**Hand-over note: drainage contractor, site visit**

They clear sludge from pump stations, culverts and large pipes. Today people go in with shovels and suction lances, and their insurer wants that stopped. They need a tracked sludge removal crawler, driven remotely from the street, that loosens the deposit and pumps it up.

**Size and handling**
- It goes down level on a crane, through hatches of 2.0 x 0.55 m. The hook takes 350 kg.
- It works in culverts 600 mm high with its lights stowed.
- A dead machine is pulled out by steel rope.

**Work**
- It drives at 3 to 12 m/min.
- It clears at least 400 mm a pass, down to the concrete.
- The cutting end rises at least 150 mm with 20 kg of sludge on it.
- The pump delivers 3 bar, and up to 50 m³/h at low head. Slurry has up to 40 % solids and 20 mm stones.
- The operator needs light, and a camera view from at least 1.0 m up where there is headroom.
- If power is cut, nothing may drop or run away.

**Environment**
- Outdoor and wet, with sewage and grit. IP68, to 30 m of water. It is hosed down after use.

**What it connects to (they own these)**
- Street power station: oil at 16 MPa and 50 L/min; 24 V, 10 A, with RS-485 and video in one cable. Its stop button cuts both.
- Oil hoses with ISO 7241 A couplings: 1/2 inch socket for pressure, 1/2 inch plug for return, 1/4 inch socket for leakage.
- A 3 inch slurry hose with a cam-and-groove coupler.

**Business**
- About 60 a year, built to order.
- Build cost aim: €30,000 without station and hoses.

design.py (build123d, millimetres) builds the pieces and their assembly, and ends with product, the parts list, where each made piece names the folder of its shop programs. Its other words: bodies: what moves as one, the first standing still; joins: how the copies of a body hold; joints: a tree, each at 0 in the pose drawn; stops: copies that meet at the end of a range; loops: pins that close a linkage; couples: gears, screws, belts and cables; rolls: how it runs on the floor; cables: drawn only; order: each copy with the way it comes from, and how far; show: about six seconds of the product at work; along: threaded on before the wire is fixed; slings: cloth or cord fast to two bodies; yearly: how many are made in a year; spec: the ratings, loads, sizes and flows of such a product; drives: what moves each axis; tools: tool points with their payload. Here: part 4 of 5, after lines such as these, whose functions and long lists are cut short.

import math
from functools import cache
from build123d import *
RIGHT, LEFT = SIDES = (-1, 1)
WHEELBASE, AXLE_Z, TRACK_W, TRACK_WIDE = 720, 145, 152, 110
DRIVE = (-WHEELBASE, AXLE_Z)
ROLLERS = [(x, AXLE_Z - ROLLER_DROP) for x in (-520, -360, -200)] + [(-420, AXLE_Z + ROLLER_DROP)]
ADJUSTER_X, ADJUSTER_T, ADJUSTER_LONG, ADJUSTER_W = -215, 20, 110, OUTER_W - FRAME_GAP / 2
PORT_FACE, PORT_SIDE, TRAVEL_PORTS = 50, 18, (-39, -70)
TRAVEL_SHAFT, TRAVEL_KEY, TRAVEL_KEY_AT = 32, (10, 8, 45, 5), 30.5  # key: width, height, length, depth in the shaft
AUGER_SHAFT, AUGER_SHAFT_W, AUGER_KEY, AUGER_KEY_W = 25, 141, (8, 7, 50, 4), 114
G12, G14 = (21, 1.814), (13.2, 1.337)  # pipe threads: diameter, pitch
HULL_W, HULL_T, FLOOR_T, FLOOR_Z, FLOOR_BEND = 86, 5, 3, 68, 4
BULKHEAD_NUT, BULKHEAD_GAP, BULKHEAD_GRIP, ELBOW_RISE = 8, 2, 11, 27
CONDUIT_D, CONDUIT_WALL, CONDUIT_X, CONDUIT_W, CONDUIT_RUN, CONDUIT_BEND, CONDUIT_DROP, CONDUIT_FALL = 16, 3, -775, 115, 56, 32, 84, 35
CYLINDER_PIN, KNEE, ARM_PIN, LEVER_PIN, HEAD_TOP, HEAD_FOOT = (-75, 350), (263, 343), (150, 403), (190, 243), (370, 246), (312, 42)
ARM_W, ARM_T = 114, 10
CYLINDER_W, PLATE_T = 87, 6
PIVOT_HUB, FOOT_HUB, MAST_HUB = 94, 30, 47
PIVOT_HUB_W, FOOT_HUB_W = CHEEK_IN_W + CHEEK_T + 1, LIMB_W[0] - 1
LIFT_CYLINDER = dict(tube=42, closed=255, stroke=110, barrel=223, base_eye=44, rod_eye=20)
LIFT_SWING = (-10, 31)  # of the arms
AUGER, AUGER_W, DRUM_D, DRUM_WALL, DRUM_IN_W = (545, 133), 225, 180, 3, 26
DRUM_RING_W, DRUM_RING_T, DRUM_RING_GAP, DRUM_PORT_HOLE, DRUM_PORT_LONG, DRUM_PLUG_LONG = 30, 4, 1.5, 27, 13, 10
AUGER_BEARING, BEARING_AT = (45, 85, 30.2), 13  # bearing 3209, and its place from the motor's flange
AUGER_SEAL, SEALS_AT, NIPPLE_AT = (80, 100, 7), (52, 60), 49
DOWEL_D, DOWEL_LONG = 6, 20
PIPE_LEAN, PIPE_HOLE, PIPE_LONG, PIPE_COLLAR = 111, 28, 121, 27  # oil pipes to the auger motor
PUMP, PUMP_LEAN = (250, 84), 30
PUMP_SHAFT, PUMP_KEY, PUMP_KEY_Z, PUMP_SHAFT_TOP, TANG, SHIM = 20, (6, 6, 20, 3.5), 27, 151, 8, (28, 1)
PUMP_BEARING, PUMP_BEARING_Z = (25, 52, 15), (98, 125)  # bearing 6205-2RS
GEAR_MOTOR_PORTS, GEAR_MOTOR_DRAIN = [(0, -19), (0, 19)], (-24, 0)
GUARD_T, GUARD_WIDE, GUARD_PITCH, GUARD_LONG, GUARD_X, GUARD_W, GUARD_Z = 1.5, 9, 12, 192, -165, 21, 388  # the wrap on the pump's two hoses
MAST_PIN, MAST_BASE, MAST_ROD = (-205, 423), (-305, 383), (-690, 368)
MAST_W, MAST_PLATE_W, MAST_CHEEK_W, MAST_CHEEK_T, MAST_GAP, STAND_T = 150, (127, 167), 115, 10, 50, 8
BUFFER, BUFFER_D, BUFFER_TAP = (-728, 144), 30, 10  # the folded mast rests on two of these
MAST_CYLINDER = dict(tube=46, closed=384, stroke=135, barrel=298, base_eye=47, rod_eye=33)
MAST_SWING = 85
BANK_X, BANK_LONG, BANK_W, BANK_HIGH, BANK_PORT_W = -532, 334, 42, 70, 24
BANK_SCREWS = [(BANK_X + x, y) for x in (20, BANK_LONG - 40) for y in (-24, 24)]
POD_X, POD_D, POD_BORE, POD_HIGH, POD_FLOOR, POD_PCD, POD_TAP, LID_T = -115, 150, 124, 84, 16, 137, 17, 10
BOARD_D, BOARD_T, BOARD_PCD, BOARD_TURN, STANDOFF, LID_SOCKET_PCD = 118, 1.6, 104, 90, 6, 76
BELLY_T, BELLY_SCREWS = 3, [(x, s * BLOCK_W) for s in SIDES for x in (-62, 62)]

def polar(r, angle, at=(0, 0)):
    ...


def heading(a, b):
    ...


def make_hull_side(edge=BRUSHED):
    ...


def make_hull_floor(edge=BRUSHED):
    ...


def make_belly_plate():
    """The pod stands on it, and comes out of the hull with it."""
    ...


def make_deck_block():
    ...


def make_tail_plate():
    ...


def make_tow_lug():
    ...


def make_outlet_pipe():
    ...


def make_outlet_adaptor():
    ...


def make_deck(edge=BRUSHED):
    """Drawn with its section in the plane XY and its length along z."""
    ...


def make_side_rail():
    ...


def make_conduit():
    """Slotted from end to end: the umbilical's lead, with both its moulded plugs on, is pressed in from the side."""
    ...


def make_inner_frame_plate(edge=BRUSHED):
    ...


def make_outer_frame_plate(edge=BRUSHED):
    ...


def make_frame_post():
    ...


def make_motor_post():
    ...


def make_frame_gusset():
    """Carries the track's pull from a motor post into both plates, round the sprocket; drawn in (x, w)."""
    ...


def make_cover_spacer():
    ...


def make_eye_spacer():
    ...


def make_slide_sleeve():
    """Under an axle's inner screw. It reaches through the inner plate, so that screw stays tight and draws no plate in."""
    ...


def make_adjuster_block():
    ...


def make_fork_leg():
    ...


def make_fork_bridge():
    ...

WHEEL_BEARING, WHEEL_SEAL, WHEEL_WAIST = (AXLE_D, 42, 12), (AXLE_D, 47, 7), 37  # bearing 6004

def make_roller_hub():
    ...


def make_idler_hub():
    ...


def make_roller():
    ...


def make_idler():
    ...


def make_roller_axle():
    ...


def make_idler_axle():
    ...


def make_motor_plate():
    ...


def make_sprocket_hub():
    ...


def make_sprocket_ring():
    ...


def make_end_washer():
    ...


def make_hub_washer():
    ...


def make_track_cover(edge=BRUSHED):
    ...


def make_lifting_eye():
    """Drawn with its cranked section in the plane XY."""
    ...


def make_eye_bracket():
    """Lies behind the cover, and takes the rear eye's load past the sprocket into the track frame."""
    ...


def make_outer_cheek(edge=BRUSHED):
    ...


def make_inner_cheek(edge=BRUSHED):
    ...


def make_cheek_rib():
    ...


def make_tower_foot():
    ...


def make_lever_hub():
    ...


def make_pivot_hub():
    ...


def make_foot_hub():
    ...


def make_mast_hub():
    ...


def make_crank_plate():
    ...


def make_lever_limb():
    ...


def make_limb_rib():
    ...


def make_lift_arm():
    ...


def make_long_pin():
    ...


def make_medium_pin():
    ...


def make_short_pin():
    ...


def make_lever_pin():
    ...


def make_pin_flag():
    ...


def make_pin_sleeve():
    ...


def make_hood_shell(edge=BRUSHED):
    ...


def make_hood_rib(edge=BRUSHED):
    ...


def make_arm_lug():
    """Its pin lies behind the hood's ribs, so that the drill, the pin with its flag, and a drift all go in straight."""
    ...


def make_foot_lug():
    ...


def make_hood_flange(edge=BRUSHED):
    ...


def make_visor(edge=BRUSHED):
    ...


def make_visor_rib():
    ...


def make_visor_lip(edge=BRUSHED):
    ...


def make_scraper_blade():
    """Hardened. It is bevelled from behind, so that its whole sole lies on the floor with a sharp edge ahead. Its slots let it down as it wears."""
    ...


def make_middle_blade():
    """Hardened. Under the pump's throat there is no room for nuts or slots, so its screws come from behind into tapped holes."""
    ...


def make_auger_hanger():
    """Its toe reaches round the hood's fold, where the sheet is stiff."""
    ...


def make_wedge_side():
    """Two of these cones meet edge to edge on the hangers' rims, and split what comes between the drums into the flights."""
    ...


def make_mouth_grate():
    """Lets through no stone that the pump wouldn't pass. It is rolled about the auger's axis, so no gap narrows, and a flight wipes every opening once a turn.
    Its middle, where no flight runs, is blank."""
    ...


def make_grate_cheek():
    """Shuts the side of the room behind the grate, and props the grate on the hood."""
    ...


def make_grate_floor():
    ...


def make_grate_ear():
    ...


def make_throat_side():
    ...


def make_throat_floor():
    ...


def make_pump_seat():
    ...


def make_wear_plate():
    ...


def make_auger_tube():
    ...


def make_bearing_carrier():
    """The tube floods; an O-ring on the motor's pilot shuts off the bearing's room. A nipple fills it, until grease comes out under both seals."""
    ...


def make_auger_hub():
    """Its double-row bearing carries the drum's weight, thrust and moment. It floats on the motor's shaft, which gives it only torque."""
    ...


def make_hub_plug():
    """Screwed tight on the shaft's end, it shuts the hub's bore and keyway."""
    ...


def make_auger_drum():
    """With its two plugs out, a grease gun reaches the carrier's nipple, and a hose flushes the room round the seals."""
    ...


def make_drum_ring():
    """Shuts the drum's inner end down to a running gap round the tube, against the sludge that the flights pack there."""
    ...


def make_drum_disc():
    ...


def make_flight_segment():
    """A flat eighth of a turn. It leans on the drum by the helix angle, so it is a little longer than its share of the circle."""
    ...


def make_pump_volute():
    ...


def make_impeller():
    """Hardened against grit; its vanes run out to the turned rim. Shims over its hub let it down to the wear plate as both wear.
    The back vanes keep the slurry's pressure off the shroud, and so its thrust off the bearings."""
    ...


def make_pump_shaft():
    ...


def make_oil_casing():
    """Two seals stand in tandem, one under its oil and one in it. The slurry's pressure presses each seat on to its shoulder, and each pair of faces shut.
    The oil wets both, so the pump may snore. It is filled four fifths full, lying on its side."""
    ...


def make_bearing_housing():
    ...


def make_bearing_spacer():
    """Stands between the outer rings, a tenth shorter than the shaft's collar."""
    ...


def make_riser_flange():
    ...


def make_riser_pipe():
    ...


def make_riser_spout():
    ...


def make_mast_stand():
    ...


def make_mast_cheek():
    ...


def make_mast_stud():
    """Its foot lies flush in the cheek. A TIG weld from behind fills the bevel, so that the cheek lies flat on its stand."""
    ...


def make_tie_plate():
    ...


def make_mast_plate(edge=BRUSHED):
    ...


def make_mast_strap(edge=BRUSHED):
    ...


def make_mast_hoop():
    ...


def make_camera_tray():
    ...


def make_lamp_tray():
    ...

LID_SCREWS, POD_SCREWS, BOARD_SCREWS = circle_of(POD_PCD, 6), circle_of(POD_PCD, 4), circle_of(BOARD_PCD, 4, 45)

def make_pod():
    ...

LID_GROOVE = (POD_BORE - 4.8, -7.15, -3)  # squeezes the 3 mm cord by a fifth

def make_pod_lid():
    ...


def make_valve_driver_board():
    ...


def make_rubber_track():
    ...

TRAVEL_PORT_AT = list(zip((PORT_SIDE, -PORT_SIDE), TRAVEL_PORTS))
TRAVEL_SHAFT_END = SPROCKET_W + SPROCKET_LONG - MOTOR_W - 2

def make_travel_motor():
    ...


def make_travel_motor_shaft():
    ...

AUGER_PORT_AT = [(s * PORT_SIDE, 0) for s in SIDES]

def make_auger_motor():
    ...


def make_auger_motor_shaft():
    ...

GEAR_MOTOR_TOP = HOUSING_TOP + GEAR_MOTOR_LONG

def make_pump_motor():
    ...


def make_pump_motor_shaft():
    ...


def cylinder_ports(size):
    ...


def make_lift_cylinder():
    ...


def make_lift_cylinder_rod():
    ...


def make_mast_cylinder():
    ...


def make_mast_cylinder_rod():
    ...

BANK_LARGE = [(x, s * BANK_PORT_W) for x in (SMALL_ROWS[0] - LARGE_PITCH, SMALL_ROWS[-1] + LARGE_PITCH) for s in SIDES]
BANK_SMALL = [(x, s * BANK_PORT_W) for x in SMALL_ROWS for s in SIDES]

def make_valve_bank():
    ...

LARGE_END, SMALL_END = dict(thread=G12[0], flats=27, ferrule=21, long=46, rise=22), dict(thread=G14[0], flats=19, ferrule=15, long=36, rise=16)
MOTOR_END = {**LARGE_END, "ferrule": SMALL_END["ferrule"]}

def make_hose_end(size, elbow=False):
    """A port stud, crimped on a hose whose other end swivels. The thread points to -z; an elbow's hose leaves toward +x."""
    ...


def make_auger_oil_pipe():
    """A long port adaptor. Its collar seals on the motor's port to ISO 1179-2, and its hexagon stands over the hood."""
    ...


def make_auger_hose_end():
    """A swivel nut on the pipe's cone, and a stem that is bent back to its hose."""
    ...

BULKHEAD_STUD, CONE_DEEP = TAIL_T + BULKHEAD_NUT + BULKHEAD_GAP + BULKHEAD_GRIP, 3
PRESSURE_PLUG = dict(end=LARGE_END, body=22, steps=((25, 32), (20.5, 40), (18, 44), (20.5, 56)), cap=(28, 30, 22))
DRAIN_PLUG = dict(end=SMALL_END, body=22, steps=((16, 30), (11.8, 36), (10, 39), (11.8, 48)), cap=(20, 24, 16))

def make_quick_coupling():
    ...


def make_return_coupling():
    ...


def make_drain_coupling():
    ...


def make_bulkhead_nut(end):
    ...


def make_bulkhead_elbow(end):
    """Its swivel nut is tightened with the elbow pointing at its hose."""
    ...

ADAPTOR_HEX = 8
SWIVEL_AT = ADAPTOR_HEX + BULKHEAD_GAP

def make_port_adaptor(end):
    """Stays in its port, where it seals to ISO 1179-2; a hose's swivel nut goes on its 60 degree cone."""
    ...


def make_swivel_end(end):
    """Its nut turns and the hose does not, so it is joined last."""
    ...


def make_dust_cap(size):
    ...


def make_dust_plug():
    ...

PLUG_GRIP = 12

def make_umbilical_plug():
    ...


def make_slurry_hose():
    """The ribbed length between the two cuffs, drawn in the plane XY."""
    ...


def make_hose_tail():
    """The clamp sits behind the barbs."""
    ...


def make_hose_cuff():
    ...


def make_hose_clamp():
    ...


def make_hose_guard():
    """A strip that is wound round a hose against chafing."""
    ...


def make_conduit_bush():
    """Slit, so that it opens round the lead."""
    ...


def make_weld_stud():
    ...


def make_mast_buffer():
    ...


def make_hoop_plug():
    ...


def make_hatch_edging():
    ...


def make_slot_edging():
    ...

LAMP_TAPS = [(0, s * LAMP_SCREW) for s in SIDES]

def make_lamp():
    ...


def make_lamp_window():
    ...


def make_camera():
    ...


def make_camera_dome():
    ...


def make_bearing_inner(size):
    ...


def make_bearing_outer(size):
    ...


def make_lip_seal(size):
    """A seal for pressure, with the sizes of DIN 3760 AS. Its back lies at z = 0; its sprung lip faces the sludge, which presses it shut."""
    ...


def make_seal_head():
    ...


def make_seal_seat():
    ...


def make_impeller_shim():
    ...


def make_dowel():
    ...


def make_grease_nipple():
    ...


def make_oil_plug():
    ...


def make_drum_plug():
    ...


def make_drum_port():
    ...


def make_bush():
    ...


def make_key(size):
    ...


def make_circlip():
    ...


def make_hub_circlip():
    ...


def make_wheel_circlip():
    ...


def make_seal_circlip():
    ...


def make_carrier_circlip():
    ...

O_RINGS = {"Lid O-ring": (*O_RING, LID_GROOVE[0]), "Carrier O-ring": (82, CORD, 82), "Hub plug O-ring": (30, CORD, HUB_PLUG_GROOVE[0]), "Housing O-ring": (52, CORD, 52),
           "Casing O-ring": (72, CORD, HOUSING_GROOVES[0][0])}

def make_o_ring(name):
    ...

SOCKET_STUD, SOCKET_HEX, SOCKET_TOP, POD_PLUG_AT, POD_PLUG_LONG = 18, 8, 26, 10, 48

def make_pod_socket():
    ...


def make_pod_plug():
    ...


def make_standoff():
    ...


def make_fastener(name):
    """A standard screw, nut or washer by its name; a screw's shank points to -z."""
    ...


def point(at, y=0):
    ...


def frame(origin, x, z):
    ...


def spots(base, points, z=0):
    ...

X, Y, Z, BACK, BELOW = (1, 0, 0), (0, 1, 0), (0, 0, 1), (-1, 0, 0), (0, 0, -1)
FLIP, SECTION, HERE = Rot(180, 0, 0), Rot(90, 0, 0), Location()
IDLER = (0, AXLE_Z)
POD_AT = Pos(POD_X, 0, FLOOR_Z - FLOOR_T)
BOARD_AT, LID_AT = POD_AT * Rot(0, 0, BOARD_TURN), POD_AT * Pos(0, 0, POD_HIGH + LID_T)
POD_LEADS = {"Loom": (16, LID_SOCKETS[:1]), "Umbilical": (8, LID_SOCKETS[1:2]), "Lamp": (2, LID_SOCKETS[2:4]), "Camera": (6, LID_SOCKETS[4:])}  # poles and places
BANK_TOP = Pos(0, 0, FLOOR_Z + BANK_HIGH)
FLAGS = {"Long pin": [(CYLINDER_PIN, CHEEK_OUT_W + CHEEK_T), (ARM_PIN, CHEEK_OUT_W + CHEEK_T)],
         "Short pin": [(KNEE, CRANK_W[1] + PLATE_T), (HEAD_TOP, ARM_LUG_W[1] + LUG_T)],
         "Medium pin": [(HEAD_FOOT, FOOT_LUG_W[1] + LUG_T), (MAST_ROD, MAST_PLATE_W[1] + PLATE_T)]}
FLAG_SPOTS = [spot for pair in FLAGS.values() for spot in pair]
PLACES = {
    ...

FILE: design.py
    "Valve bank": [Pos(0, 0, FLOOR_Z)],
    "Bank screw": [p * FLIP for p in spots(HERE, BANK_SCREWS, FLOOR_Z - FLOOR_T)],
    "Large hose end": spots(BANK_TOP, BANK_LARGE),
    "Small hose end": spots(BANK_TOP, BANK_SMALL),
    "Hose guard": [frame((GUARD_X, s * GUARD_W, GUARD_Z), Y, X) for s in SIDES],
    "Electronics pod": [POD_AT],
    "Belly plate": [POD_AT * Pos(0, 0, -BELLY_T)],
    "Belly screw": [p * FLIP for p in spots(POD_AT, BELLY_SCREWS, -BELLY_T)],
    "Pod screw": [p * FLIP for p in spots(POD_AT, POD_SCREWS, -BELLY_T)],
    "Board standoff": spots(BOARD_AT, BOARD_SCREWS, POD_FLOOR),
    "Valve driver board": [BOARD_AT * Pos(0, 0, POD_FLOOR + STANDOFF)],
    "Board screw": spots(BOARD_AT, BOARD_SCREWS, POD_FLOOR + STANDOFF + BOARD_T),
    "Pod lid": [POD_AT * Pos(0, 0, POD_HIGH)],
    "Lid O-ring": [POD_AT * Pos(0, 0, POD_HIGH + sum(LID_GROOVE[1:]) / 2)],
    "Lid screw": spots(LID_AT, LID_SCREWS),
    **{f"{lead} pod {part}": spots(LID_AT, places, z) for lead, (_, places) in POD_LEADS.items() for part, z in (("socket", 0), ("plug", POD_PLUG_AT))},
}
for line in ("Lift", "Pump", "Drain"):
    PLACES[f"{line} hose end"] = [adaptor * Pos(0, 0, SWIVEL_AT) for adaptor in PLACES[f"{line} port adaptor"]]
# Pieces that are drawn in another piece's coordinates
for host, guests in {"Wheel bearing inner ring": ["Wheel bearing outer ring"], "Pump bearing inner ring": ["Pump bearing outer ring"], "Travel motor": ["Travel motor shaft", "Motor plate"],
                     "Auger bearing inner ring": ["Auger bearing outer ring"], "Riser flange": ["Riser pipe"], "Camera tray": ["Lamp tray"], "Idler": ["Idler hub"], "Track roller": ["Roller hub"],
                     "Mechanical seal seat": ["Mechanical seal head"], "Pump volute": ["Impeller", "Pump shaft", "Oil casing", "Bearing housing", "Bearing spacer", "Pump motor", "Pump motor shaft"]}.items():
    PLACES.update(dict.fromkeys(guests, PLACES[host]))

FASTENERS = {
    "Deck screw": "ISO7380 M10x20", "Belly screw": "ISO7380 M10x20", "Frame bolt": "ISO4017 M12x130", "Frame nut": "ISO4032 M12", "Adjuster screw": f"ISO4017 M16x{ADJUSTER_LONG}", "Adjuster nut": "ISO4032 M16",
    "Fork clamp washer": "ISO7089 M8", "Fork clamp screw": "ISO4017 M8x16", "Axle screw": "ISO4017 M10x25", "Motor bolt": "ISO4017 M12x30", "Motor plate screw": "ISO10642 M10x25", "Sprocket screw": "ISO4762 M8x25",
    "End screw": "ISO10642 M8x25", "Cover screw": "ISO4762 M8x20", "Bracket screw": "ISO4762 M8x30", "Eye screw": "ISO4762 M10x30", "Tower screw": "ISO7380 M10x25", "Tower washer": "ISO7089 M8", "Tower nut": "ISO7040 M8", "Flag screw": "ISO7380 M6x10",
    "Visor bolt": "ISO4762 M8x30", "Visor nut": "ISO7040 M8", "Blade screw": "ISO7380 M8x25", "Blade nut": "ISO7040 M8", "Middle blade screw": "ISO7380 M6x10", "Grate screw": "ISO7380 M8x20", "Grate nut": "ISO7040 M8", "Auger motor bolt": "ISO4017 M12x30", "Carrier screw": "ISO4762 M6x25",
    "Auger hub screw": "ISO10642 M8x35", "Disc screw": "ISO4762 M8x20", "Volute screw": "ISO4762 M8x70", "Housing screw": "ISO4762 M8x50", "Impeller screw": "ISO10642 M8x20",
    "Pump motor screw": "ISO4762 M6x90", "Riser screw": "ISO4762 M8x75", "Mast cheek screw": "ISO4762 M8x20", "Stud washer": "ISO7089 M8", "Stud screw": "ISO7380 M8x16",
    "Tray screw": "ISO7380 M6x16", "Buffer screw": "ISO7380 M8x16", "Bank screw": "ISO7380 M8x16", "Pod screw": "ISO7380 M6x16", "Board screw": "ISO4762 M3x6", "Lid screw": "ISO4762 M6x25",
}


def placed(name, piece=None):
    piece = make_fastener(FASTENERS[name]) if piece is None else piece
    return [place * piece for place in PLACES[name]]


if __name__ == "__main__":
    assembly = Compound(children=[
        *placed("Hull side", make_hull_side()),  # Hull side
        *placed("Hull floor", make_hull_floor()),  # Hull floor
        *placed("Deck block", make_deck_block()),  # Deck block
        *placed("Tail plate", make_tail_plate()),  # Tail plate
        *placed("Tow lug", make_tow_lug()),  # Tow lug
        *placed("Outlet pipe", make_outlet_pipe()),  # Outlet pipe
        *placed("Outlet adaptor", make_outlet_adaptor()),  # Outlet adaptor
        *placed("Deck", make_deck()),  # Deck
        *placed("Hatch edging", make_hatch_edging()),  # Hatch edging
        *placed("Slot edging", make_slot_edging()),  # Slot edging
        *placed("Deck screw"),  # Deck screw
        *placed("Side rail", make_side_rail()),  # Side rail
        *placed("Conduit", make_conduit()),  # Conduit
        *placed("Conduit bush", make_conduit_bush()),  # Conduit bush
        *placed("Umbilical plug", make_umbilical_plug()),  # Umbilical plug
        *placed("Quick coupling", make_quick_coupling()),  # Quick coupling
        *placed("Return coupling", make_return_coupling()),  # Return coupling
        *placed("Drain coupling", make_drain_coupling()),  # Drain coupling
        *placed("Dust cap", make_dust_cap(PRESSURE_PLUG)),  # Dust cap
        *placed("Dust plug", make_dust_plug()),  # Dust plug
        *placed("Drain dust cap", make_dust_cap(DRAIN_PLUG)),  # Drain dust cap
        *placed("Bulkhead nut", make_bulkhead_nut(LARGE_END)),  # Bulkhead nut
        *placed("Drain nut", make_bulkhead_nut(SMALL_END)),  # Drain nut
        *placed("Bulkhead elbow", make_bulkhead_elbow(LARGE_END)),  # Bulkhead elbow
        *placed("Drain elbow", make_bulkhead_elbow(SMALL_END)),  # Drain elbow
        *placed("Inner frame plate", make_inner_frame_plate()),  # Inner frame plate
        *placed("Outer frame plate", make_outer_frame_plate()),  # Outer frame plate
        *placed("Frame post", make_frame_post()),  # Frame post
        *placed("Frame bolt"),  # Frame bolt
        *placed("Frame nut"),  # Frame nut
        *placed("Motor post", make_motor_post()),  # Motor post
        *placed("Frame gusset", make_frame_gusset()),  # Frame gusset
        *placed("Eye spacer", make_eye_spacer()),  # Eye spacer
        *placed("Cover spacer", make_cover_spacer()),  # Cover spacer
        *placed("Adjuster block", make_adjuster_block()),  # Adjuster block
        *placed("Adjuster screw"),  # Adjuster screw
        *placed("Adjuster nut"),  # Adjuster nut
        *placed("Fork leg", make_fork_leg()),  # Fork leg
        *placed("Fork bridge", make_fork_bridge()),  # Fork bridge
        *placed("Fork clamp washer"),  # Fork clamp washer
        *placed("Fork clamp screw"),  # Fork clamp screw
        *placed("Slide sleeve", make_slide_sleeve()),  # Slide sleeve
        *placed("Idler", make_idler()),  # Idler
        *placed("Idler axle", make_idler_axle()),  # Idler axle
        *placed("Track roller", make_roller()),  # Track roller
        *placed("Idler hub", make_idler_hub()),  # Idler hub
        *placed("Roller hub", make_roller_hub()),  # Roller hub
        *placed("Wheel circlip", make_wheel_circlip()),  # Wheel circlip
        *placed("Roller axle", make_roller_axle()),  # Roller axle
        *placed("Wheel bearing inner ring", make_bearing_inner(WHEEL_BEARING)),  # Wheel bearing inner ring
        *placed("Wheel seal", make_lip_seal(WHEEL_SEAL)),  # Wheel seal
        *placed("Axle screw"),  # Axle screw
        *placed("Travel motor", make_travel_motor()),  # Travel motor
        *placed("Travel key", make_key(TRAVEL_KEY)),  # Travel key
        *placed("Motor bolt"),  # Motor bolt
        *placed("Motor plate screw"),  # Motor plate screw
        *placed("Motor elbow", make_hose_end(MOTOR_END, elbow=True)),  # Motor elbow
        *placed("Sprocket hub", make_sprocket_hub()),  # Sprocket hub
        *placed("Sprocket ring", make_sprocket_ring()),  # Sprocket ring
        *placed("Sprocket screw"),  # Sprocket screw
        *placed("End washer", make_end_washer()),  # End washer
        *placed("End screw"),  # End screw
        *placed("Rubber track", make_rubber_track()),  # Rubber track
        *placed("Track cover", make_track_cover()),  # Track cover
        *placed("Cover screw"),  # Cover screw
        *placed("Lifting eye", make_lifting_eye()),  # Lifting eye
        *placed("Eye screw"),  # Eye screw
        *placed("Eye bracket", make_eye_bracket()),  # Eye bracket
        *placed("Bracket screw"),  # Bracket screw
        *placed("Tower foot", make_tower_foot()),  # Tower foot
        *placed("Tower screw"),  # Tower screw
        *placed("Tower stud", make_weld_stud()),  # Tower stud
        *placed("Tower washer"),  # Tower washer
        *placed("Tower nut"),  # Tower nut
        *placed("Inner cheek", make_inner_cheek()),  # Inner cheek
        *placed("Outer cheek", make_outer_cheek()),  # Outer cheek
        *placed("Cheek rib", make_cheek_rib()),  # Cheek rib
        *placed("Lever hub", make_lever_hub()),  # Lever hub
        *placed("Pivot hub", make_pivot_hub()),  # Pivot hub
        *placed("Foot hub", make_foot_hub()),  # Foot hub
        *placed("Crank plate", make_crank_plate()),  # Crank plate
        *placed("Lever limb", make_lever_limb()),  # Lever limb
        *placed("Limb rib", make_limb_rib()),  # Limb rib
        *placed("Lift arm", make_lift_arm()),  # Lift arm
        *placed("Lever bush", make_bush()),  # Lever bush
        *placed("Arm bush", make_bush()),  # Arm bush
        *placed("Lever pin", make_lever_pin()),  # Lever pin
        *placed("Lever pin circlip", make_circlip()),  # Lever pin circlip
        *placed("Long pin", make_long_pin()),  # Long pin
        *placed("Short pin", make_short_pin()),  # Short pin
        *placed("Medium pin", make_medium_pin()),  # Medium pin
        *placed("Pin flag", make_pin_flag()),  # Pin flag
        *placed("Flag screw"),  # Flag screw
        *placed("Pin sleeve", make_pin_sleeve()),  # Pin sleeve
        *placed("Lift cylinder", make_lift_cylinder()),  # Lift cylinder
        *placed("Lift cylinder rod", make_lift_cylinder_rod()),  # Lift cylinder rod
        *placed("Lift eye bush", make_bush()),  # Lift eye bush
        *placed("Lift port adaptor", make_port_adaptor(SMALL_END)),  # Lift port adaptor
        *placed("Lift hose end", make_swivel_end(SMALL_END)),  # Lift hose end
        *placed("Lift hose elbow", make_hose_end(SMALL_END, elbow=True)),  # Lift hose elbow
        *placed("Hood shell", make_hood_shell()),  # Hood shell
        *placed("Hood rib", make_hood_rib()),  # Hood rib
        *placed("Arm lug", make_arm_lug()),  # Arm lug
        *placed("Foot lug", make_foot_lug()),  # Foot lug
        *placed("Hood flange", make_hood_flange()),  # Hood flange
        *placed("Visor", make_visor()),  # Visor
        *placed("Visor rib", make_visor_rib()),  # Visor rib
        *placed("Visor lip", make_visor_lip()),  # Visor lip
        *placed("Visor bolt"),  # Visor bolt
        *placed("Visor nut"),  # Visor nut
        *placed("Scraper blade", make_scraper_blade()),  # Scraper blade
        *placed("Blade screw"),  # Blade screw
        *placed("Blade nut"),  # Blade nut
        *placed("Middle blade", make_middle_blade()),  # Middle blade
        *placed("Middle blade screw"),  # Middle blade screw
        *placed("Mouth grate", make_mouth_grate()),  # Mouth grate
        *placed("Grate cheek", make_grate_cheek()),  # Grate cheek
        *placed("Grate floor", make_grate_floor()),  # Grate floor
        *placed("Grate ear", make_grate_ear()),  # Grate ear
        *placed("Grate screw"),  # Grate screw
        *placed("Grate nut"),  # Grate nut
        *placed("Auger hanger", make_auger_hanger()),  # Auger hanger
        *placed("Wedge side", make_wedge_side()),  # Wedge side
        *placed("Throat side", make_throat_side()),  # Throat side
        *placed("Throat floor", make_throat_floor()),  # Throat floor
        *placed("Pump seat", make_pump_seat()),  # Pump seat
        *placed("Auger tube", make_auger_tube()),  # Auger tube
        *placed("Auger motor", make_auger_motor()),  # Auger motor
        *placed("Auger motor shaft", make_auger_motor_shaft()),  # Auger motor shaft
        *placed("Auger motor bolt"),  # Auger motor bolt
        *placed("Auger oil pipe", make_auger_oil_pipe()),  # Auger oil pipe
        *placed("Auger hose end", make_auger_hose_end()),  # Auger hose end
        *placed("Auger key", make_key(AUGER_KEY)),  # Auger key
        *placed("Bearing carrier", make_bearing_carrier()),  # Bearing carrier
        *placed("Carrier screw"),  # Carrier screw
        *placed("Carrier dowel", make_dowel()),  # Carrier dowel
        *placed("Carrier circlip", make_carrier_circlip()),  # Carrier circlip
        *placed("Hub circlip", make_hub_circlip()),  # Hub circlip
        *placed("Grease nipple", make_grease_nipple()),  # Grease nipple
        *placed("Auger hub", make_auger_hub()),  # Auger hub
        *placed("Auger seal", make_lip_seal(AUGER_SEAL)),  # Auger seal
        *placed("Carrier O-ring", make_o_ring("Carrier O-ring")),  # Carrier O-ring
        *placed("Hub plug", make_hub_plug()),  # Hub plug
        *placed("Hub plug O-ring", make_o_ring("Hub plug O-ring")),  # Hub plug O-ring
        *placed("Housing O-ring", make_o_ring("Housing O-ring")),  # Housing O-ring
        *placed("Casing O-ring", make_o_ring("Casing O-ring")),  # Casing O-ring
        *placed("Hub washer", make_hub_washer()),  # Hub washer
        *placed("Auger hub screw"),  # Auger hub screw
        *placed("Auger drum", make_auger_drum()),  # Auger drum
        *placed("Drum ring", make_drum_ring()),  # Drum ring
        *placed("Drum port", make_drum_port()),  # Drum port
        *placed("Drum plug", make_drum_plug()),  # Drum plug
        *placed("Drum disc", make_drum_disc()),  # Drum disc
        *placed("Disc screw"),  # Disc screw
        *placed("Flight segment", make_flight_segment()),  # Flight segment
        *placed("Wear plate", make_wear_plate()),  # Wear plate
        *placed("Pump volute", make_pump_volute()),  # Pump volute
        *placed("Volute screw"),  # Volute screw
        *placed("Housing screw"),  # Housing screw
        *placed("Pump bearing inner ring", make_bearing_inner(PUMP_BEARING)),  # Pump bearing inner ring
        *placed("Mechanical seal seat", make_seal_seat()),  # Mechanical seal seat
        *placed("Impeller key", make_key(PUMP_KEY)),  # Impeller key
        *placed("Impeller shim", make_impeller_shim()),  # Impeller shim
        *placed("Impeller screw"),  # Impeller screw
        *placed("Pump motor screw"),  # Pump motor screw
        *placed("Pump port adaptor", make_port_adaptor(LARGE_END)),  # Pump port adaptor
        *placed("Pump hose end", make_swivel_end(LARGE_END)),  # Pump hose end
        *placed("Drain port adaptor", make_port_adaptor(SMALL_END)),  # Drain port adaptor
        *placed("Drain hose end", make_swivel_end(SMALL_END)),  # Drain hose end
        *placed("Riser flange", make_riser_flange()),  # Riser flange
        *placed("Riser spout", make_riser_spout()),  # Riser spout
        *placed("Riser screw"),  # Riser screw
        *placed("Slurry hose", make_slurry_hose()),  # Slurry hose
        *placed("Hose tail", make_hose_tail()),  # Hose tail
        *placed("Hose cuff", make_hose_cuff()),  # Hose cuff
        *placed("Hose clamp", make_hose_clamp()),  # Hose clamp
        *placed("Mast stand", make_mast_stand()),  # Mast stand
        *placed("Mast cheek", make_mast_cheek()),  # Mast cheek
        *placed("Mast cheek screw"),  # Mast cheek screw
        *placed("Mast stud", make_mast_stud()),  # Mast stud
        *placed("Tie plate", make_tie_plate()),  # Tie plate
        *placed("Stud washer"),  # Stud washer
        *placed("Stud screw"),  # Stud screw
        *placed("Mast plate", make_mast_plate()),  # Mast plate
        *placed("Mast strap", make_mast_strap()),  # Mast strap
        *placed("Mast hub", make_mast_hub()),  # Mast hub
        *placed("Mast bush", make_bush()),  # Mast bush
        *placed("Mast hoop", make_mast_hoop()),  # Mast hoop
        *placed("Hoop plug", make_hoop_plug()),  # Hoop plug
        *placed("Camera tray", make_camera_tray()),  # Camera tray
        *placed("Lamp", make_lamp()),  # Lamp
        *placed("Lamp window", make_lamp_window()),  # Lamp window
        *placed("Camera", make_camera()),  # Camera
        *placed("Camera dome", make_camera_dome()),  # Camera dome
        *placed("Tray screw"),  # Tray screw
        *placed("Mast buffer", make_mast_buffer()),  # Mast buffer
        *placed("Buffer screw"),  # Buffer screw
        *placed("Mast cylinder", make_mast_cylinder()),  # Mast cylinder
        *placed("Mast cylinder rod", make_mast_cylinder_rod()),  # Mast cylinder rod
        *placed("Mast eye bush", make_bush()),  # Mast eye bush
        *placed("Mast hose elbow", make_hose_end(SMALL_END, elbow=True)),  # Mast hose elbow
        *placed("Valve bank", make_valve_bank()),  # Valve bank
        *placed("Bank screw"),  # Bank screw
        *placed("Large hose end", make_hose_end(LARGE_END)),  # Large hose end
        *placed("Small hose end", make_hose_end(SMALL_END)),  # Small hose end
        *placed("Hose guard", make_hose_guard()),  # Hose guard
        *placed("Electronics pod", make_pod()),  # Electronics pod
        *placed("Belly plate", make_belly_plate()),  # Belly plate
        *placed("Belly screw"),  # Belly screw
        *placed("Pod screw"),  # Pod screw
        *placed("Board standoff", make_standoff()),  # Board standoff
        *placed("Valve driver board", make_valve_driver_board()),  # Valve driver board
        *placed("Board screw"),  # Board screw
        *placed("Pod lid", make_pod_lid()),  # Pod lid
        *placed("Lid O-ring", make_o_ring("Lid O-ring")),  # Lid O-ring
        *placed("Lid screw"),  # Lid screw
        *placed("Loom pod socket", make_pod_socket()),  # Loom pod socket
        *placed("Loom pod plug", make_pod_plug()),  # Loom pod plug
        *placed("Umbilical pod socket", make_pod_socket()),  # Umbilical pod socket
        *placed("Umbilical pod plug", make_pod_plug()),  # Umbilical pod plug
        *placed("Lamp pod socket", make_pod_socket()),  # Lamp pod socket
        *placed("Lamp pod plug", make_pod_plug()),  # Lamp pod plug
        *placed("Camera pod socket", make_pod_socket()),  # Camera pod socket
        *placed("Camera pod plug", make_pod_plug()),  # Camera pod plug
        *placed("Wheel bearing outer ring", make_bearing_outer(WHEEL_BEARING)),  # Wheel bearing outer ring
        *placed("Pump bearing outer ring", make_bearing_outer(PUMP_BEARING)),  # Pump bearing outer ring
        *placed("Travel motor shaft", make_travel_motor_shaft()),  # Travel motor shaft
        *placed("Motor plate", make_motor_plate()),  # Motor plate
        *placed("Auger bearing outer ring", make_bearing_outer(AUGER_BEARING)),  # Auger bearing outer ring
        *placed("Auger bearing inner ring", make_bearing_inner(AUGER_BEARING)),  # Auger bearing inner ring
        *placed("Riser pipe", make_riser_pipe()),  # Riser pipe
        *placed("Lamp tray", make_lamp_tray()),  # Lamp tray
        *placed("Impeller", make_impeller()),  # Impeller
        *placed("Pump shaft", make_pump_shaft()),  # Pump shaft
        *placed("Oil casing", make_oil_casing()),  # Oil casing
        *placed("Oil plug", make_oil_plug()),  # Oil plug
        *placed("Bearing housing", make_bearing_housing()),  # Bearing housing
        *placed("Bearing spacer", make_bearing_spacer()),  # Bearing spacer
        *placed("Mechanical seal head", make_seal_head()),  # Mechanical seal head
        *placed("Seal circlip", make_seal_circlip()),  # Seal circlip
        *placed("Pump motor", make_pump_motor()),  # Pump motor
        *placed("Pump motor shaft", make_pump_motor_shaft()),  # Pump motor shaft
    ])


# The product
def of(name, side=None):
    """The copies of a piece, or those on one side."""
    names = [f"{name}-{k + 1}" for k in range(len(PLACES[name]))]
    half = len(names) // 2
    return names if side is None else names[:half] if side == RIGHT else names[half:]


def each(*names, side=None):
    return [copy for name in names for copy in of(name, side)]


def one(name, side=None, k=0):
    return of(name, side)[k]


def made(name, material="stainless steel 304", finish="stainless steel"):
    return {name: {"folder": name.lower().replace(" ", "_"), "material": material, "finish": finish}}


def bought(name, sold_as, finish, grams=None, material="stainless steel 316", **more):
    return {name: {"bought": sold_as, "finish": finish, "material": material, **({"grams": grams} if grams else {}), **more}}


def thread(size, start, end, male=False):
    d, pitch = size if isinstance(size, tuple) else (size, {3: 0.5, 6: 1, 8: 1.25}[size])
    return {"male": male, "d": d, "pitch": pitch, "from": list(start), "to": list(end)}


def sockets(size, points, z, depth):
    return [thread(size, (x, y, z), (x, y, z + depth)) for x, y in points]


def stud(size, long=11):
    return [thread(size, (0, 0, 0), (0, 0, -long), True)]


def motor_ports(ports):
    return [thread(G12, (PORT_FACE, y, z), (PORT_FACE - 16, y, z)) for y, z in ports]


def cylinder_threads(size):
    return sockets(G14, [(x, 0) for x in cylinder_ports(size)], size["tube"] / 2 + 10, -12)


STAINLESS = """Hull side, Hull floor, Deck block, Tail plate, Tow lug, Outlet pipe, Deck, Side rail, Conduit, Inner frame plate, Outer frame plate, Frame post, Motor post,
Cover spacer, Adjuster block, Fork leg, Fork bridge, Idler axle, Roller axle, Motor plate, End washer, Track cover, Lifting eye, Tower foot, Inner cheek, Outer cheek,
Cheek rib, Pivot hub, Foot hub, Crank plate, Lever limb, Lift arm, Lever pin, Long pin, Medium pin, Short pin, Pin flag, Pin sleeve, Hood shell, Hood rib, Arm lug, Foot lug,
Hood flange, Visor, Visor rib, Visor lip, Auger hanger, Throat side, Throat floor, Pump seat, Auger tube, Bearing carrier, Hub plug, Hub washer, Auger drum,
Drum disc, Flight segment, Oil casing, Bearing housing, Bearing spacer, Riser flange, Riser pipe, Riser spout, Mast stand, Mast cheek, Mast stud, Tie plate, Mast plate, Mast strap,
Mast hub, Mast hoop, Camera tray, Lamp tray, Belly plate, Frame gusset, Eye spacer, Slide sleeve, Lever hub, Eye bracket, Mouth grate, Grate cheek, Grate floor, Grate ear,
Idler hub, Roller hub, Limb rib, Drum ring, Wedge side"""
TRAVEL_MOTOR = "hydraulic orbital motor 200 cm3, SAE A flange, 32 mm shaft, 16 MPa, 400 N m"
AUGER_MOTOR = "hydraulic orbital motor 160 cm3 with two 25 mm shafts, SAE A flange, 16 MPa, 360 N m"
PUMP_MOTOR = "hydraulic gear motor 9 cm3 with tang drive, rear ports and case drain, 16 MPa, 20 N m, 3500 rpm"
LIFT_RAM = "hydraulic cylinder 32/20 x 110, stainless, eyes bored 22 for bushes, 180 bar"
MAST_RAM = "hydraulic cylinder 32/20 x 135, stainless, eyes bored 22 for bushes, 180 bar"
ROW_BEARING, FACE_SEAL = "double-row angular contact ball bearing 3209, 45 x 85 x 30.2, open", "short mechanical seal 25 mm, rubber bellows, silicon carbide faces, seat in a rubber cup, 10 bar"
LED_LAMP, DOME_CAMERA = "underwater LED lamp 24 V 20 W, IP68", "underwater pan-tilt dome camera 24 V 6 W, IP68"
SLURRY_HOSE = "fabric-reinforced spiral hose 3 inch with moulded cuffs, 4 bar"
# A screw that has no lock nut has thread lock, which also seals it where it reaches into the pump.
LOCKED = {name: ", with a patch of thread lock" for name, size in FASTENERS.items() if "x" in size and name not in ("Visor bolt", "Blade screw", "Grate screw", "Adjuster screw")}
LOCKED["Auger hub screw"] += " and an O-ring under its head"
BUSH = "solid bronze bush with graphite plugs, 16 x 22 x 16"
LARGE, SMALL = "hydraulic hose end, G 1/2, 330 bar", "hydraulic hose end, G 1/4, 400 bar"

pieces = {}

for entry in [
    *[made(name.strip()) for name in STAINLESS.split(",")],
    *[made(name, "stainless steel 420") for name in ("Sprocket ring", "Sprocket hub", "Auger hub", "Pump shaft", "Scraper blade", "Middle blade")],  # hardened for their teeth, keyways and soles
    made("Idler", "acetal (POM)", "black plastic"),
    made("Track roller", "acetal (POM)", "black plastic"),
    made("Pump volute", "ductile iron", "light grey paint"),
    made("Impeller", "alloy steel 42CrMo4", "dark grey paint"),  # cast and hardened
    made("Wear plate", "wear steel 450 HB", "dark grey paint"),
    made("Electronics pod", "acetal (POM)", "black plastic"),
    made("Pod lid", "acetal (POM)", "black plastic"),
    made("Valve driver board", "FR4", "green"),
    *[bought(name, size + LOCKED.get(name, ""), "stainless steel") for name, size in FASTENERS.items()],
    bought("Rubber track", "rubber track 110 x 60 x 37 with steel cores and cords", "black rubber", 9500, "rubber", flexible=True),
    bought("Travel motor", TRAVEL_MOTOR, "dark grey paint", 6500, "cast iron", threads=motor_ports(TRAVEL_PORT_AT)),
    bought("Travel motor shaft", TRAVEL_MOTOR, "bright steel", 900, "steel", threads=sockets(8, [(0, 0)], TRAVEL_SHAFT_END, -22)),
    bought("Auger motor", AUGER_MOTOR, "dark grey paint", 6300, "cast iron", threads=motor_ports(AUGER_PORT_AT)),
    bought("Auger motor shaft", AUGER_MOTOR, "bright steel", 1300, "steel", threads=[t for s in SIDES for t in sockets(8, [(0, 0)], s * AUGER_SHAFT_W, -s * 22)]),
    bought("Pump motor", PUMP_MOTOR, "grey paint", 3300, "cast iron", threads=sockets(G12, GEAR_MOTOR_PORTS, GEAR_MOTOR_TOP, -16) + sockets(G14, [GEAR_MOTOR_DRAIN], GEAR_MOTOR_TOP, -12)),
    bought("Pump motor shaft", PUMP_MOTOR, "bright steel", 95, "steel"),
    bought("Lift cylinder", LIFT_RAM, "stainless steel", 1450, threads=cylinder_threads(LIFT_CYLINDER)),
    bought("Lift cylinder rod", LIFT_RAM, "chrome", 700),
    bought("Mast cylinder", MAST_RAM, "stainless steel", 2300, threads=cylinder_threads(MAST_CYLINDER)),
    bought("Mast cylinder rod", MAST_RAM, "chrome", 1050),
    bought("Valve bank", "submersible hydraulic valve bank, six pressure-compensated proportional spools with unloader, port reliefs and load-holding valves, the lift's a hitch section (raise, hold on a seat valve, lower by weight; no float), potted coils 24 V 0.6 A, 21 MPa", "dark grey paint", 9500, "aluminium",
           threads=sockets(G12, BANK_LARGE, BANK_HIGH, -16) + sockets(G14, BANK_SMALL, BANK_HIGH, -12) + sockets(8, BANK_SCREWS, 0, 16)),
    bought("Large hose end", LARGE, "stainless steel", 110, threads=stud(G12)),
    bought("Small hose end", SMALL, "stainless steel", 45, threads=stud(G14)),
    *[bought(f"{line} hose end", kind + ", straight, with a swivel nut and 60 degree cone", "stainless steel", grams, threads=sockets(size, [(0, 0)], 0, BULKHEAD_GRIP + 1))
      for line, kind, size, grams in (("Pump", LARGE, G12, 100), ("Lift", SMALL, G14, 45), ("Drain", SMALL, G14, 45))],
    *[bought(f"{line} port adaptor", f"hydraulic adaptor, {kind} stud with sealing ring to ISO 1179-2, {kind} cone, 400 bar", "stainless steel", grams,
             threads=stud(size) + [thread(size, (0, 0, ADAPTOR_HEX), (0, 0, SWIVEL_AT + BULKHEAD_GRIP), True)])
      for line, kind, size, grams in (("Pump", "G 1/2", G12, 75), ("Lift", "G 1/4", G14, 35), ("Drain", "G 1/4", G14, 35))],
    bought("Motor elbow", LARGE + ", swivel elbow", "stainless steel", 160, threads=stud(G12)),
    *[bought(name, SMALL + ", swivel elbow", "stainless steel", 60, threads=stud(G14)) for name in ("Lift hose elbow", "Mast hose elbow")],
    bought("Auger oil pipe", "hydraulic long adaptor, G 1/2 stud with sealing ring to ISO 1179-2, G 1/4 cone, 400 bar", "stainless steel", 210,
           threads=stud(G12) + [thread(G14, (0, 0, PIPE_LONG), (0, 0, PIPE_LONG + BULKHEAD_GRIP + 1), True)]),
    bought("Auger hose end", SMALL + ", swivel nut with a 40 degree stem", "stainless steel", 80, threads=sockets(G14, [(0, 0)], 0, BULKHEAD_GRIP + 1)),
    *[bought(name, kind + ", elbow with a swivel nut and 60 degree cone", "stainless steel", grams, threads=sockets(size, [(0, 0)], 0, BULKHEAD_GRIP + 1))
      for name, kind, size, grams in (("Bulkhead elbow", LARGE, G12, 170), ("Drain elbow", SMALL, G14, 70))],
    *[bought(name, f"bulkhead lock nut {kind}", "stainless steel", threads=sockets(size, [(0, 0)], 0, BULKHEAD_NUT)) for name, kind, size in (("Bulkhead nut", "G 1/2", G12), ("Drain nut", "G 1/4", G14))],
    bought("Quick coupling", "hydraulic quick coupling plug ISO 7241 A, 1/2 inch, with bulkhead stud, 250 bar", "stainless steel", 200, threads=stud(G12, BULKHEAD_STUD)),
    bought("Return coupling", "hydraulic quick coupling socket ISO 7241 A, 1/2 inch, with bulkhead stud, 250 bar", "stainless steel", 340, threads=stud(G12, BULKHEAD_STUD)),
    bought("Drain coupling", "hydraulic quick coupling plug ISO 7241 A, 1/4 inch, without valve, with bulkhead stud, 350 bar", "stainless steel", 80, threads=stud(G14, BULKHEAD_STUD)),
    bought("Outlet adaptor", "cam-and-groove adaptor 3 inch, A-A-59326, with welding socket", "stainless steel"),
    bought("Dust cap", "dust cap with pull ring for ISO 7241 A, 1/2 inch", "red plastic", 16, "TPE"),
    bought("Dust plug", "dust plug with pull ring for ISO 7241 A, 1/2 inch", "red plastic", 16, "TPE"),
    bought("Drain dust cap", "dust cap with pull ring for ISO 7241 A, 1/4 inch", "red plastic", 9, "TPE"),
    bought("Hose tail", "serrated hose tail 3 inch, for butt welding", "stainless steel"),
    bought("Umbilical plug", "wet-mate cable connector, 8 poles, 24 V 10 A, with moulded tail and a locking sleeve that turns freely", "black rubber", 180, "rubber CR", threads=sockets((CONDUIT_D, 1), [(0, 0)], 0, PLUG_GRIP + 2)),
    bought("Slurry hose", SLURRY_HOSE, "#f28a0c plastic", 900, "TPU", flexible=True),
    bought("Hose cuff", SLURRY_HOSE, "#f28a0c plastic", 55, "TPU"),
    *[bought(name, "self-adhesive rubber edge trim, U-section for 5 mm plate, cut from the roll", "black rubber", grams, "rubber EPDM", flexible=True) for name, grams in (("Hatch edging", 70), ("Slot edging", 8))],
    bought("Hoop plug", "ribbed plug for tube 25 x 2", "black plastic", 3, "LDPE"),
    bought("Hose guard", "spiral hose guard, 16 mm bore, cut from the roll", "black plastic", 11, "HDPE", flexible=True),
    bought("Hose clamp", "bolt hose clamp 80 to 85 mm", "stainless steel", 80),
    bought("Lamp", LED_LAMP, "anodised aluminium", 480, "aluminium", threads=sockets(6, LAMP_TAPS, 0, 10)),
    bought("Lamp window", LED_LAMP, "clear", 30, "glass"),
    bought("Camera", DOME_CAMERA, "stainless steel", 1100, threads=sockets(6, LAMP_TAPS, 0, 10)),
    bought("Camera dome", DOME_CAMERA, "grey plastic", 120, "acrylic"),  # smoked, and clear from inside
    *[{f"Wheel bearing {part} ring": {"bought": "BEARING 6004, stainless", "material": "stainless steel 420"},
       f"Pump bearing {part} ring": {"bought": "BEARING 6205, 2RS, greased for life", "material": "bearing steel 100Cr6"}} for part in ("inner", "outer")],
    *[bought(f"Auger bearing {part} ring", ROW_BEARING, "ground steel", grams, "bearing steel 100Cr6") for part, grams in (("inner", 230), ("outer", 400))],
    *[bought(name, "rotary shaft seal for pressure %d x %d x %d, short lip with stainless spring, 10 bar, nbr" % size, "black rubber", grams, "rubber NBR")
      for name, size, grams in (("Wheel seal", WHEEL_SEAL, 17), ("Auger seal", AUGER_SEAL, 42))],
    bought("Mechanical seal head", FACE_SEAL, "stainless steel", 45),
    bought("Mechanical seal seat", FACE_SEAL, "black ceramic", 20, "silicon carbide"),
    *[bought(name, BUSH, "bronze", 23, "phosphor bronze") for name in ("Lever bush", "Arm bush", "Mast bush", "Lift eye bush", "Mast eye bush")],
    *[bought(name, "parallel key DIN6885 A %d x %d x %d, steel C45" % key[:3], "bright steel", material="steel C45") for name, key in (("Travel key", TRAVEL_KEY), ("Auger key", AUGER_KEY), ("Impeller key", PUMP_KEY))],
    bought("Lever pin circlip", "shaft circlip DIN 471 16 x 1, groove 15.2 x 1.1", "stainless steel", 1, "stainless spring steel 301"),
    bought("Wheel circlip", "shaft circlip DIN 471 52 x 2, groove 49 x 2.15", "stainless steel", 11, "stainless spring steel 301"),
    bought("Seal circlip", "shaft circlip DIN 471 25 x 1.2, groove 23.9 x 1.3", "stainless steel", 2, "stainless spring steel 301"),
    bought("Hub circlip", "shaft circlip DIN 471 45 x 1.75, groove 42.5 x 1.85", "blackened spring steel", 7, "spring steel"),
    bought("Carrier circlip", "bore circlip DIN 472 85 x 3, groove 88.5 x 3.15", "blackened spring steel", 30, "spring steel"),
    bought("Carrier dowel", f"ISO2338 {DOWEL_D}x{DOWEL_LONG}", "stainless steel"),
    bought("Grease nipple", "stainless grease nipple, M6 x 1, cone head to DIN 71412", "stainless steel", 3, threads=stud(6, 5.5)),
    bought("Oil plug", "taper screw plug DIN906 M10x1, hexagon socket 5", "stainless steel", 4, threads=stud((10, 1), 8)),
    bought("Drum port", "weld-in half socket Rp 1/2", "stainless steel", threads=sockets(G12, [(0, 0)], 0, -DRUM_PORT_LONG)),
    bought("Drum plug", "taper screw plug DIN906 R 1/2, hexagon socket 10, with thread sealant", "stainless steel", threads=stud(G12, DRUM_PLUG_LONG)),
    bought("Impeller shim", "shim ring 20 x 28 x 1, DIN 988", "stainless steel", 2),
    *[bought(name, "ORING %dx%d" % size[:2], "black rubber", material="rubber NBR") for name, size in O_RINGS.items()],
    bought("Tower stud", "weld stud M8 x 20, ISO 13918 PT, stainless", "stainless steel", 8, "stainless steel 304", threads=[thread(8, (0, 0, 1), (0, 0, 20), True)]),
    bought("Mast buffer", "rubber buffer 30 x 30 with one tapped hole M8", "black rubber", 40, "rubber CR", threads=sockets(8, [(0, 0)], 0, -BUFFER_TAP)),
    bought("Conduit bush", "slit cable grommet for a 7 mm lead in a 10 mm bore, flange 15", "black rubber", 1, "rubber EPDM"),
    *[bought(f"{lead} pod socket", f"wet-mate bulkhead socket M16 x 1.5, {poles} poles, 24 V 10 A, 30 bar, with O-ring and a pigtail of 250 mm", "stainless steel", 55,
             threads=stud((16, 1.5), SOCKET_STUD) + [thread((16, 1.5), (0, 0, SOCKET_HEX), (0, 0, SOCKET_TOP), True)]) for lead, (poles, _) in POD_LEADS.items()],
    *[bought(f"{lead} pod plug", f"wet-mate cable plug with locking sleeve, {poles} poles, 24 V 10 A, 30 bar", "black rubber", 30, "rubber CR",
             threads=sockets((16, 1.5), [(0, 0)], 0, SOCKET_TOP - POD_PLUG_AT + 1)) for lead, (poles, _) in POD_LEADS.items()],
    bought("Board standoff", "brass board spacer M3, 6 mm high, with a 6 mm stud", "brass", None, "brass", threads=stud(3, 6) + sockets(3, [(0, 0)], STANDOFF, -5)),
]:
    pieces.update(entry)

pieces["Adjuster block"]["threads"] = sockets((16, 2), [(0, 0)], 0, ADJUSTER_T)

NAMED = {RIGHT: "right", LEFT: "left"}
WHEEL_NAMES = ["idler", "rear roller", "middle roller", "front roller", "top roller"]
HEAD_WELDMENT = [*each("Hood shell", "Hood rib", "Arm lug", "Foot lug", "Auger hanger", "Wedge side", "Auger tube", "Throat side", "Throat floor", "Pump seat"), "Hood flange-1"]


def wheel(side, k):
    return one("Idler", side) if k == 0 else one("Track roller", side, k - 1)


def wheel_part(part, side, k):
    return one(f"Idler {part}", side) if k == 0 else one(f"Roller {part}", side, k - 1)


def of_wheel(name, side, k):
    return of(name, side)[2 * k:2 * k + 2]


def flag_pin(side, at):
    """The pin at a pivot, its flag and the flag's screw."""
    k = [spot for spot, _ in FLAG_SPOTS].index(at)
    return [one(list(FLAGS)[k // 2], side, k % 2), one("Pin flag", side, k), one("Flag screw", side, k)]


def hinge(name, on, moves, at, y=0, axis=Y, **more):
    return {"name": name, "type": "hinge", "on": on, "moves": moves, "at": point(at, y), "axis": list(axis), **more}


PUMP_AXIS = point(polar(1, 90 + PUMP_LEAN))
bodies = {
    "frame": ["Hull floor-1"],
    "head": HEAD_WELDMENT + ["Hood flange-2", "Hose tail-1", "Hose cuff-1", "Hose clamp-1"] + [copy for s in SIDES for at in (HEAD_TOP, HEAD_FOOT) for copy in flag_pin(s, at)] + each(
        "Visor", "Visor rib", "Visor lip", "Visor bolt", "Visor nut", "Scraper blade", "Blade screw", "Blade nut", "Middle blade", "Middle blade screw", "Mouth grate", "Grate cheek", "Grate floor", "Grate ear", "Grate screw", "Grate nut",
        "Auger motor", "Auger motor bolt", "Auger oil pipe", "Auger hose end", "Bearing carrier", "Carrier screw", "Carrier dowel", "Carrier circlip", "Carrier O-ring", "Grease nipple", "Auger bearing outer ring", "Auger seal",
        "Wear plate", "Pump volute", "Volute screw", "Oil casing", "Oil plug", "Casing O-ring", "Housing O-ring", "Bearing housing", "Housing screw", "Pump bearing outer ring", "Bearing spacer",
        "Mechanical seal seat", "Pump motor", "Pump motor screw", "Pump port adaptor", "Pump hose end", "Drain port adaptor", "Drain hose end", "Riser flange", "Riser pipe", "Riser spout", "Riser screw"),
    "auger": each("Hub plug", "Hub plug O-ring", "Auger motor shaft", "Auger key", "Auger hub", "Auger bearing inner ring", "Hub circlip", "Auger hub screw", "Auger drum", "Drum disc", "Disc screw",
                  "Drum ring", "Drum port", "Drum plug", "Flight segment"),
    "impeller": each("Hub washer", "Impeller", "Impeller shim", "Pump shaft", "Pump bearing inner ring", "Mechanical seal head", "Seal circlip", "Impeller key", "Impeller screw", "Pump motor shaft"),
    "mast": [copy for s in SIDES for copy in flag_pin(s, MAST_ROD)] + each(
        "Mast plate", "Mast strap", "Mast hub", "Mast bush", "Mast hoop", "Hoop plug", "Camera tray", "Lamp tray", "Lamp", "Lamp window", "Camera", "Camera dome", "Tray screw",
        "Mast buffer", "Buffer screw"),
}
joints = [hinge("mast", "frame", "mast", MAST_PIN, range=[0, MAST_SWING])]
loops, couples, joins = [], [], []


def join(how, hosts, guests):
    joins.extend([a, b, how] for a in ([hosts] if isinstance(hosts, str) else hosts) for b in ([guests] if isinstance(guests, str) else guests))


for s, hand in NAMED.items():
    bodies.update({
        f"{hand} sprocket": each("Travel motor shaft", "Travel key", "Sprocket hub", "Sprocket ring", "Sprocket screw", "End washer", "End screw", side=s),
        f"{hand} lever": [one("Lever hub", s), *flag_pin(s, KNEE), *each("Foot hub", "Crank plate", "Lever limb", "Limb rib", "Lever bush", side=s)],
        f"{hand} arm": [one("Pivot hub", s), *each("Lift arm", "Arm bush", side=s)],
        f"{hand} lift barrel": each("Lift cylinder", "Lift port adaptor", "Lift hose end", "Lift hose elbow", side=s) + of("Lift eye bush", s)[:2],
        f"{hand} lift rod": of("Lift cylinder rod", s) + of("Lift eye bush", s)[2:],
        f"{hand} mast barrel": each("Mast cylinder", "Mast hose elbow", side=s) + of("Mast eye bush", s)[:2],
        f"{hand} mast rod": of("Mast cylinder rod", s) + of("Mast eye bush", s)[2:],
    })
    joints += [hinge(f"{hand} track", "frame", f"{hand} sprocket", DRIVE, s * TRACK_W),
               hinge("head lift", "frame", "right arm", ARM_PIN, s * ARM_W, (0, -1, 0), range=list(LIFT_SWING)) if s == RIGHT else hinge("left arm", "frame", "left arm", ARM_PIN, s * ARM_W),
               hinge(f"{hand} lever", "frame", f"{hand} lever", LEVER_PIN, s * ARM_W)]
    for name, base, end, w, driven in (("lift", CYLINDER_PIN, KNEE, CYLINDER_W, f"{hand} lever"), ("mast", MAST_BASE, MAST_ROD, MAST_W, "mast")):
        size = LIFT_CYLINDER if name == "lift" else MAST_CYLINDER
        out = math.dist(base, end) - size["closed"]
        joints += [hinge(f"{hand} {name} barrel", "frame", f"{hand} {name} barrel", base, s * w),
                   {"name": f"{hand} {name} rod", "type": "slide", "on": f"{hand} {name} barrel", "moves": f"{hand} {name} rod", "at": point(end, s * w),
                    "axis": point(polar(1, heading(base, end)))}]
        loops.append({"between": [f"{hand} {name} rod", driven], "at": point(end, s * w), "axis": Y})
    loops.append({"between": [f"{hand} lever", "head"], "at": point(HEAD_FOOT, s * (FOOT_HUB_W + FOOT_HUB / 2)), "axis": Y})
    for k, (name, at) in enumerate(zip(WHEEL_NAMES, (IDLER, *ROLLERS))):
        bodies[f"{hand} {name}"] = [wheel(s, k), wheel_part("hub", s, k), one("Wheel circlip", s, k), *of_wheel("Wheel bearing outer ring", s, k), *of_wheel("Wheel seal", s, k)]
        joints.append(hinge(f"{hand} {name}", "frame", f"{hand} {name}", at, s * TRACK_W))
        couples.append({"follows": f"{hand} {name}", "drive": f"{hand} track", "between": [wheel(s, k), one("Sprocket ring", s)], "belt": one("Rubber track", s)})
        join("press", wheel_part("hub", s, k), [wheel(s, k), *of_wheel("Wheel bearing outer ring", s, k), *of_wheel("Wheel seal", s, k)])
        join("snap", wheel_part("hub", s, k), one("Wheel circlip", s, k))
        join("press", wheel_part("axle", s, k), of_wheel("Wheel bearing inner ring", s, k))

    # All welds are TIG fillets in 308L wire, pickled and passivated afterwards.
    join("weld", one("Hull side", s), ["Hull floor-1", "Tail plate-1", *each("Deck block", "Frame nut", side=s)])
    join("weld", "Deck-1", each("Side rail", "Mast stand", "Tower stud", side=s))
    join("weld", one("Inner frame plate", s), each("Frame post", "Motor post", "Frame gusset", "Adjuster block", side=s))
    join("weld", one("Outer frame plate", s), each("Frame post", "Frame gusset", "Cover spacer", "Eye spacer", "Adjuster block", side=s))
    for post, gusset in zip(of("Motor post", s)[::3], of("Frame gusset", s)):
        join("weld", post, gusset)
    join("weld", one("Fork bridge", s), of("Fork leg", s))
    join("weld", one("Tower foot", s), each("Inner cheek", "Outer cheek", side=s))
    join("weld", one("Outer cheek", s), one("Cheek rib", s))
    join("weld", one("Lever hub", s), each("Crank plate", "Lever limb", side=s))
    join("weld", one("Foot hub", s), of("Lever limb", s))
    join("weld", one("Lever limb", s, 1), one("Limb rib", s))
    join("weld", one("Pivot hub", s), one("Lift arm", s))
    for at, _ in FLAG_SPOTS:
        join("weld", *flag_pin(s, at)[:2])
    join("weld", "Hood shell-1", each("Hood rib", "Arm lug", "Foot lug", "Auger hanger", "Throat side", side=s))
    join("weld", one("Auger hanger", s), ["Auger tube-1", one("Wedge side", s)])
    join("weld", one("Throat side", s), ["Throat floor-1", "Pump seat-1"])
    join("weld", "Visor-1", of("Visor rib", s))
    join("weld", one("Grate cheek", s), ["Mouth grate-1", "Grate floor-1", one("Grate ear", s)])
    join("weld", one("Auger drum", s), each("Drum disc", "Drum ring", "Drum port", "Flight segment", side=s))
    join("weld", one("Mast cheek", s), of("Mast stud", s))
    join("weld", of("Mast plate", s), [one("Mast hub", s), one("Mast strap", s), "Camera tray-1" if s == RIGHT else "Lamp tray-1"])
    join("weld", one("Mast plate", s), "Mast hoop-1")
    join("press", one("Lever hub", s), of("Lever bush", s)[:2])
    join("press", one("Foot hub", s), one("Lever bush", s, 2))
    join("press", one("Pivot hub", s), of("Arm bush", s)[:2])
    join("press", one("Lift arm", s), one("Arm bush", s, 2))
    join("press", one("Mast hub", s), of("Mast bush", s))
    for name in ("Lift", "Mast"):
        join("press", one(f"{name} cylinder", s), of(f"{name} eye bush", s)[:2])
        join("press", one(f"{name} cylinder rod", s), of(f"{name} eye bush", s)[2:])
    join("press", one("Bearing carrier", s), of("Auger seal", s))
    join("press", one("Auger hub", s), one("Auger bearing inner ring", s))
    join("snap", one("Bearing carrier", s), one("Carrier circlip", s))
    join("snap", one("Auger hub", s), one("Hub circlip", s))
    join("snap", one("Lever pin", s), one("Lever pin circlip", s))

joints += [hinge("head tilt", "right arm", "head", HEAD_TOP, -ARM_W), hinge("auger", "head", "auger", AUGER), hinge("pump", "head", "impeller", PUMP, 0, PUMP_AXIS)]
loops.append({"between": ["left arm", "head"], "at": point(HEAD_TOP, ARM_W + ARM_T / 2), "axis": Y})
join("weld", "Tail plate-1", ["Tow lug-1", "Outlet pipe-1"])
join("weld", "Outlet pipe-1", ["Outlet adaptor-1", "Hose tail-2"])
join("weld", "Deck-1", "Conduit-1")
join("glue", "Deck-1", "Hatch edging-1")
join("glue", "Hull side-1", "Slot edging-1")
join("press", "Conduit-1", "Conduit bush-1")
join("press", "Mast hoop-1", of("Hoop plug"))
join("weld", "Hood shell-1", ["Hood flange-1", "Throat floor-1", "Pump seat-1"])
join("weld", "Mouth grate-1", "Grate floor-1")
join("weld", *of("Wedge side"))
join("weld", "Visor-1", ["Hood flange-2", "Visor lip-1"])
join("weld", "Riser pipe-1", ["Riser flange-1", "Riser spout-1"])
join("weld", "Riser spout-1", "Hose tail-1")
join("press", "Auger tube-1", of("Carrier dowel"))
join("press", "Pump shaft-1", each("Pump bearing inner ring", "Mechanical seal head"))
join("snap", "Pump shaft-1", "Seal circlip-1")
join("press", "Oil casing-1", "Mechanical seal seat-1")
join("press", "Bearing housing-1", "Mechanical seal seat-2")
for cuff, clamp, tail in zip(of("Hose cuff"), of("Hose clamp"), of("Hose tail")):
    join("press", tail, cuff)
    join("clamp", cuff, clamp)
    join("glue", cuff, "Slurry hose-1")  # the hose's maker moulds the cuffs on
for half, cap in zip(each("Quick coupling", "Return coupling", "Drain coupling"), each("Dust cap", "Dust plug", "Drain dust cap")):
    join("press", half, cap)


# Order of assembly
def put(copies, way=None, travel=150, **more):
    step = {"put": [copies] if isinstance(copies, str) else list(copies), **more}
    return step if way is None else {**step, "from": list(way), "travel": travel}


def group(name, steps, way=None, travel=150, **more):
    return [{"group": name, "steps": steps}, put("@" + name, way, travel, **more)]


def scaled(way, length):
    return [v * length for v in way]


def wheel_steps(side, k):
    ways = [(0, -side, 0), (0, side, 0)]
    rings = list(zip(of_wheel("Wheel bearing inner ring", side, k), of_wheel("Wheel bearing outer ring", side, k)))
    return [put(wheel_part("hub", side, k)), put(wheel(side, k), ways[1], 70), put(one("Wheel circlip", side, k), ways[1], 30), put(wheel_part("axle", side, k), ways[1], 100),
            *[put(pair, way, 60) for pair, way in zip(rings, ways)], *[put(seal, way, 40) for seal, way in zip(of_wheel("Wheel seal", side, k), ways)]]


def pin_steps(side, at):
    """A pin is welded to its flag, pushed in from outside and locked by the flag's screw."""
    shank, flag, screw = flag_pin(side, at)
    out = (0, side, 0)
    return [*group(shank.lower(), [put(flag), put(shank, out, 130)], out, 260), put(screw, out, 130)]


def track_unit(s):
    hand, out, inside = NAMED[s], (0, s, 0), (0, -s, 0)
    screws, spacers = of("Axle screw", s), each("Cover spacer", "Eye spacer", side=s)
    steps = [put(one("Inner frame plate", s)), put(each("Frame post", "Motor post", "Adjuster block", side=s), out, 120), put(of("Frame gusset", s), out, 120),
             *group(f"{hand} outer plate", [put(one("Outer frame plate", s)), put(spacers[:2], inside, 30), put(spacers[2:], out, 30)], out, 40),
             put(one("Adjuster nut", s), path=[[-25, 0, 0], scaled(out, 100)]), put(one("Adjuster screw", s), BACK, 700)]
    for k in range(1, 5):
        steps += group(f"{hand} {WHEEL_NAMES[k]}", wheel_steps(s, k), Z if k == 4 else BELOW, 90)
    steps += group(f"{hand} fork", [put(one("Fork bridge", s)), put(one("Fork leg", s), inside, 30), put(one("Fork leg", s, 1), out, 30), *group(f"{hand} idler", wheel_steps(s, 0), X, 160)], X, 220)
    steps += [put(of("Slide sleeve", s), inside, 30), put(screws[::2], inside, 50), put(one("Fork clamp washer", s), out, 30), put(screws[1::2] + of("Fork clamp screw", s), out, 50)]
    steps += group(f"{hand} travel motor", [
        put(each("Travel motor", "Travel motor shaft", side=s)), put(one("Travel key", s), X, 80), put(one("Motor plate", s), out, 70),
        *[put(bolt, path=[scaled(inside, 31), [0, 0, 80 * s * way]]) for bolt, way in zip(of("Motor bolt", s), (1, -1))], put(of("Motor elbow", s)[1], X, 80), put(of("Motor elbow", s)[0], X, 80)], out, 260)
    steps += [put(of("Motor plate screw", s), out, 90)]
    steps += group(f"{hand} sprocket", [put(one("Sprocket hub", s)), put(one("Sprocket ring", s), inside, 30), put(of("Sprocket screw", s), inside, 40)], out, 90)
    steps += [put(one("End washer", s), out, 30), put(one("End screw", s), out, 40), put(one("Rubber track", s), in_place="wound")]  # an endless belt, levered over the slackened idler
    return [*group(f"{hand} track unit", steps, out, 260), put(of("Frame bolt", s), out, 150)]


def cylinder_steps(name, s):
    bushes = of(f"{name} eye bush", s)
    return [put(each(f"{name} cylinder", f"{name} cylinder rod", side=s)), put(bushes[::2], (0, -s, 0), 30), put(bushes[1::2], (0, s, 0), 30)]
